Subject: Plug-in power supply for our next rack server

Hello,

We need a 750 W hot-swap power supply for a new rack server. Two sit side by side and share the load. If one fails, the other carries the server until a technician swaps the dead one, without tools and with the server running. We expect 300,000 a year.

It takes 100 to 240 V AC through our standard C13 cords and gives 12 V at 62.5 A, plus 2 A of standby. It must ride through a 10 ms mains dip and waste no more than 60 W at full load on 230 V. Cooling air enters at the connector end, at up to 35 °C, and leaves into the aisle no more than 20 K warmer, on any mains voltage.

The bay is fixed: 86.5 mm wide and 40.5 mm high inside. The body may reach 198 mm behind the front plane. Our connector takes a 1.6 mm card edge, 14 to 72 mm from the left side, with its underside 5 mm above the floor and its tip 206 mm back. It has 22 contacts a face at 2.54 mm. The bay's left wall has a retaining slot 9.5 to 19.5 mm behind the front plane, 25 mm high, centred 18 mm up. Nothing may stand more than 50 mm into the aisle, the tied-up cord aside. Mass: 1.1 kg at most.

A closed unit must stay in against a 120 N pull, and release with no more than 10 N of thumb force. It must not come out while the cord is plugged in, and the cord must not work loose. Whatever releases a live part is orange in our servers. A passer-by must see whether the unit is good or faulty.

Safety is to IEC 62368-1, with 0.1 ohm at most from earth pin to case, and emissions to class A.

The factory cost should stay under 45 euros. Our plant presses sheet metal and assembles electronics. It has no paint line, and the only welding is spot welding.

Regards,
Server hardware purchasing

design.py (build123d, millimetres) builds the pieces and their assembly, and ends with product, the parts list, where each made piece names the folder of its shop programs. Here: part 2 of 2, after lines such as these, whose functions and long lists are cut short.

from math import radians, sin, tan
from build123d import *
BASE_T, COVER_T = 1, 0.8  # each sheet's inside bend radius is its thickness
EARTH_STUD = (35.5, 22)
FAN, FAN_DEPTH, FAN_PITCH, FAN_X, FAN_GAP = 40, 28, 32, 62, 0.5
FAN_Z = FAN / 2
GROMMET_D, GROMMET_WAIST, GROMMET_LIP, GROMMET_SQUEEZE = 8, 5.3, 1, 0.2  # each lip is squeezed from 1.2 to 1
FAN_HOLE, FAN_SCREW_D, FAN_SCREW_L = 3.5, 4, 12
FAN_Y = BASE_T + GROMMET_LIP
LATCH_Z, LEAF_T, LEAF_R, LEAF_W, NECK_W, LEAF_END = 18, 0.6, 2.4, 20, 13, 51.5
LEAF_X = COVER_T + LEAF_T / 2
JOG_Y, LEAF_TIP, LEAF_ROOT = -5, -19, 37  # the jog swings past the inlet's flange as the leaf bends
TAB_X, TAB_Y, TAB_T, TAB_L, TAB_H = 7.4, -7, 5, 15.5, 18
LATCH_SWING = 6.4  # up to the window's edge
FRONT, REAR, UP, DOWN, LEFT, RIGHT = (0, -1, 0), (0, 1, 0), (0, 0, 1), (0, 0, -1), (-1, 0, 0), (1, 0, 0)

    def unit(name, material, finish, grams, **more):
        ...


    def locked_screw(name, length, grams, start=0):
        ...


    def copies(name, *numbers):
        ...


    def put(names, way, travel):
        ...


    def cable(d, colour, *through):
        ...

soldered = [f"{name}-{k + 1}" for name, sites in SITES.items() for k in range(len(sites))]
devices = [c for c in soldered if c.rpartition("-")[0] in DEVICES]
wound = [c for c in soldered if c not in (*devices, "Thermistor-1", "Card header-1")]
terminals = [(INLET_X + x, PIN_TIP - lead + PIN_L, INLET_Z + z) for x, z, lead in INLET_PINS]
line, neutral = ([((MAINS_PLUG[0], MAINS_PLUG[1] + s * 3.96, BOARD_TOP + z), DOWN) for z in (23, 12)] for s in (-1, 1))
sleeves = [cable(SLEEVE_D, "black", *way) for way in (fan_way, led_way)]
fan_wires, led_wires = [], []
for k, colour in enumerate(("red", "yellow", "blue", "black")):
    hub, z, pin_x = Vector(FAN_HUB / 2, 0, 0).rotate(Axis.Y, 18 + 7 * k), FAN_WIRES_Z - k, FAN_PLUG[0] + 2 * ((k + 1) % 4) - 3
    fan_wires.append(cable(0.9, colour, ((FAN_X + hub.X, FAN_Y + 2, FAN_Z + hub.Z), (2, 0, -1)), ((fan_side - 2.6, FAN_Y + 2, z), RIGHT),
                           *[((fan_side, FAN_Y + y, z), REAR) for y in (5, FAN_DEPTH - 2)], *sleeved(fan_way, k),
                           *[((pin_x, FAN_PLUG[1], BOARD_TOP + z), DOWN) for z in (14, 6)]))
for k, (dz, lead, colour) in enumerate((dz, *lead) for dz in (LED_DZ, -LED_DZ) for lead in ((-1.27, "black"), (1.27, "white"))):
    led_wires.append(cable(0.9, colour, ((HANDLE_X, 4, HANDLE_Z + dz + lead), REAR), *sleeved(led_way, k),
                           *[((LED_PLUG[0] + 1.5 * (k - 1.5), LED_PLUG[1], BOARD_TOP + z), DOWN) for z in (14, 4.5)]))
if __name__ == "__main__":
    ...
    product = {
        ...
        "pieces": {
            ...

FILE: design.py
            "Leg switch": unit("MOSFET TO-220F 600 V 170 mOhm, 3.5 W loss", "bakelite", "black plastic", 2),
            "Filter choke": unit("common-mode choke 2 x 4 mH 10 A", "copper", "copper", 22),
            "Boost choke": unit("boost choke 600 uH unloaded, 8.3 A rms, 90 turns of 1.15 on a 27 mm high-flux ring, wound 33 x 18, taped", "copper", "copper", 75),
            "Bulk capacitor": unit("electrolytic capacitor 470 uF 450 V 25 x 55, sleeved", "aluminium 1050-H14", "#2a211e plastic", 42),
            "Transformer": unit("LLC transformer 16:1:1 with resonant inductor, taped, reinforced insulation", "copper", "#d8b428 plastic", 105),
            "Bias transformer": unit("flyback transformer EF20 for 12 V 2.2 A, taped, reinforced insulation", "copper", "#d8b428 plastic", 15),
            "Current transformer": unit("current transformer 1:100, cased, reinforced insulation", "PBT-GF30 V0", "black plastic", 2),
            "Thermistor": unit("NTC thermistor 10k, epoxy bead", "bakelite", "black plastic", 0.1),
            "Gate transformer": unit("gate drive transformer EE10 1:1:1, taped, reinforced insulation", "copper", "#d8b428 plastic", 4),
            "Card header": unit("pin header 1 x 10, 2.54, right-angle", "brass C260", "black plastic", 0.6),
            "Case screw": locked_screw("undercut countersunk screw M3x3.5, head 5, cross recess", 3.5, 0.2, start=0.6),
            "Rivet": unit("countersunk rivet 2.5 x 4", "stainless steel 304", "stainless steel", 0.2, set=True),
            "Fan screw": unit("thread-forming pan head shoulder screw 4 x 12, shoulder 4.5 x 3, head 6.2, cross recess", "cold-heading steel C10C", "nickel", 1.2,
                              threads=[{"male": True, "d": FAN_SCREW_D, "pitch": -1.4, "from": [0, 0, -FAN_Y - GROMMET_LIP], "to": [0, 0, -FAN_SCREW_L]}]),
            "Handle screw": {"bought": "TAPPING 2.9x9.5"},
            "Board screw": locked_screw("pan head screw ISO 7045 M3x6", 6, 0.7), "Sink screw": locked_screw("pan head screw ISO 7045 M3x6", 6, 0.7),
            "Device screw": locked_screw("pan head screw ISO 7045 M3x8", 8, 0.8),
            "Standoff": {"bought": "STANDOFF M3x5"},
            "Earth stud": {"bought": "STUD M3x8"}, "Earth nut": {"bought": "ISO4032 M3"},
            "Toothed washer": unit("toothed washer DIN 6797 A3.2", "spring steel", "zinc steel", 0.05),
            "Earth lug": unit("crimp ring lug M3, 1 mm2", "copper", "tin", 0.5),
        },
        "bodies": {"case": ["Base-1"], "rotor": ["Fan rotor-1"]},
        "joins": [
            *[[c, "Base-1", "press"] for c in (*copies("Standoff", 1, 2, 3, 4), "Earth stud-1")],
            *[[c, "Main board-1", "solder"] for c in soldered], ["Card header-1", "Control board-1", "solder"],
            ["Busbar-1", "Main board-1", "solder"], ["Busbar-1", "Transformer-1", "solder"],
            ["Thermistor-1", "Heat sink-1", "glue"], ["Air baffle-1", "Bulk capacitor-1", "glue"], ["Gap pad-1", "Base-1", "glue"],
            *[[c, "Main board-1", "glue"] for c in ("Bulk capacitor-1", "Boost choke-1", "Transformer-1")],
            ["Green LED-1", "Handle-1", "glue"], ["Amber LED-1", "Handle-1", "glue"],
            ["Roof liner-1", "Cover-1", "glue"], *[[c, "Liner-1", "glue"] for c in copies("Board pad", 1, 2)],
            *[[c, "Latch leaf-1", "stake"] for c in copies("Rivet", 1, 2)],
            ["Latch tab-1", "Latch leaf-1", "overmould"],
            ["Earth spring-1", "Cover-1", "weld"], ["Inlet bracket-1", "Front panel-1", "weld"],  # spot welds; the bracket has them on both sides of the inlet
            ["Inlet-1", "Inlet bracket-1", "snap"],
            ["Cord strap-1", "Handle-1", "tie"],  # it holds by its own hooks and loops
            ["Rating label-1", "Cover-1", "glue"], ["Warning label-1", "Cover-1", "glue"], ["Hub label-1", "Front panel-1", "glue"],
        ],
        "joints": [{"name": "fan", "type": "hinge", "on": "case", "moves": "rotor", "at": [FAN_X, FAN_Y, FAN_Z], "axis": REAR}],
        # The leaf bends along its length: 7 N move the tab 6 and bring the catch flush, and at the stop it lies 0.3 inside the wall.
        "limbs": [{"name": "latch", "of": "Latch leaf-1", "box": [[-5, LEAF_TIP - 1, -LEAF_W], [2 * TAB_X, LEAF_ROOT, LEAF_W]],
                   "at": [LEAF_X, LEAF_ROOT, 0], "axis": UP, "range": [0, LATCH_SWING], "with": ["Latch tab-1"]}],
        "stops": [{"joint": "latch", "at": LATCH_SWING, "between": ["latch", "Front panel-1"]}],
        # The leads are soldered and sleeved on the inlet and the LEDs before these are fitted. Mains (JST VH), fan (PH) and LEDs (ZH) plug into the board;
        # joints and plugs aren't drawn
        "cables": [
            cable(2.4, "brown", (terminals[0], REAR), ((11.5, 41, 33), (-2, 4, 1)), *line),
            cable(2.4, "blue", (terminals[1], REAR), ((6.5, 40, 24), (-1, 2, 4)), ((5.6, 50, 34), (1, 6, 1)), *neutral),
            cable(2.4, "green", (terminals[2], REAR), ((21, 29, 12), DOWN), ((EARTH_STUD[0] - 10, EARTH_STUD[1], BASE_T + 2.1), RIGHT)),  # green and yellow
            *fan_wires, *led_wires, *sleeves,
        ],
        "order": [
            {"put": ["Base-1"]},
            put([*copies("Standoff", 1, 2, 3, 4), "Earth stud-1"], DOWN, 12),
            put(["Liner-1"], UP, 45), put([*copies("Board pad", 1, 2), "Gap pad-1"], UP, 45),
            # Each device goes on with thermal grease
            {"group": "sink", "steps": [{"put": ["Heat sink-1"]}, put(devices, RIGHT, 20), put(copies("Device screw", 1, 2, 3, 4, 5), RIGHT, 20)]},
            {"group": "control", "steps": [{"put": ["Control board-1"]}, put(["Card header-1"], RIGHT, 10)]},
            {"group": "board", "steps": [{"put": ["Main board-1"]}, put(["Thermistor-1"], UP, 35), put(["@sink"], UP, 35), put(copies("Sink screw", 1, 2), DOWN, 12),
                                         put(["@control"], UP, 35), put(wound, UP, 40), put(["Busbar-1", "Air baffle-1"], UP, 40)]},
            put(["@board"], UP, 45),
            put(copies("Board screw", 1, 2, 3, 4), UP, 40),
            {"group": "grip", "steps": [{"put": ["Handle-1"]}, put(["Green LED-1", "Amber LED-1"], REAR, 10)]},
            {"group": "front", "steps": [
                {"put": ["Front panel-1"]}, put(["Inlet bracket-1"], REAR, 20),
                put(["@grip"], FRONT, 10), put(copies("Handle screw", 1, 2), REAR, 20),
                put(["Inlet-1", *copies("Inlet pin", 1, 2, 3)], FRONT, 30), put(copies("Grommet", 1, 2, 3, 4), FRONT, 8),
                put(["Fan frame-1", "Fan rotor-1"], REAR, 30), put(copies("Fan screw", 1, 2, 3, 4), FRONT, 15)]},
            put(["@front"], FRONT, 40), put(copies("Case screw", 1, 2), DOWN, 8),
            put(["Toothed washer-1"], UP, 15), put(["Earth lug-1"], UP, 15), put(["Earth nut-1"], UP, 15),  # then the three plugs go in
            {"group": "latch", "steps": [{"put": ["Latch leaf-1"]}, put(["Latch tab-1"], FRONT, 20)]},
            {"group": "lid", "steps": [{"put": ["Cover-1"]}, put(["Earth spring-1"], DOWN, 45), {"put": ["@latch"], "path": [[3.4, 0, 0], [0, 0, -35]]},
                                       put(copies("Rivet", 1, 2), LEFT, 8), put(["Roof liner-1"], DOWN, 45)]},
            put(["@lid"], UP, 50),  # its lip slides in behind the inlet's flange
            put(["Case screw-3"], UP, 8), put(copies("Case screw", 4, 5), LEFT, 8), put(copies("Case screw", 6, 7, 8), RIGHT, 8),
            put(["Rating label-1", "Warning label-1"], UP, 8), put(["Hub label-1"], FRONT, 8),
            {"put": ["Cord strap-1"], "in_place": "wound"},
        ],
        "show": [{"light": True, "seconds": 0.5}, {"move": {"fan": 2160}, "seconds": 3, "steady": True}, {"light": False, "seconds": 0.5},
                 {"move": {"latch": LATCH_SWING}, "seconds": 1}, {"move": {"latch": 0}, "seconds": 1}],
        "spec": {
            "size": [251, 88, 41], "grams": 950, "volts": 230, "watts": 750,
            "mates": [["Inlet-1", "C14"], ["Front panel-1", "fan 40 seat"]],
            "swap": {"pull": FRONT, "grip": "Handle-1", "release": "latch", "tools": False},
            "air": {"in": REAR, "watts": 80, "rise": 15},
            "amps": {"Inlet pin-1": 10, "Inlet pin-2": 10, "Busbar-1": 62.5},
            "live": {**{c: 230 if c.startswith(("Filter", "Bridge")) else 400 for c in soldered}, "Control board-1": 400, "Heat sink-1": 400},  # and the main board's front part
            "loads": [{"on": "Handle-1", "newtons": 150, "way": FRONT}, {"on": "Handle-1", "newtons": 30, "way": RIGHT},
                      {"on": "Inlet-1", "newtons": 50, "way": FRONT}],
        },
    }
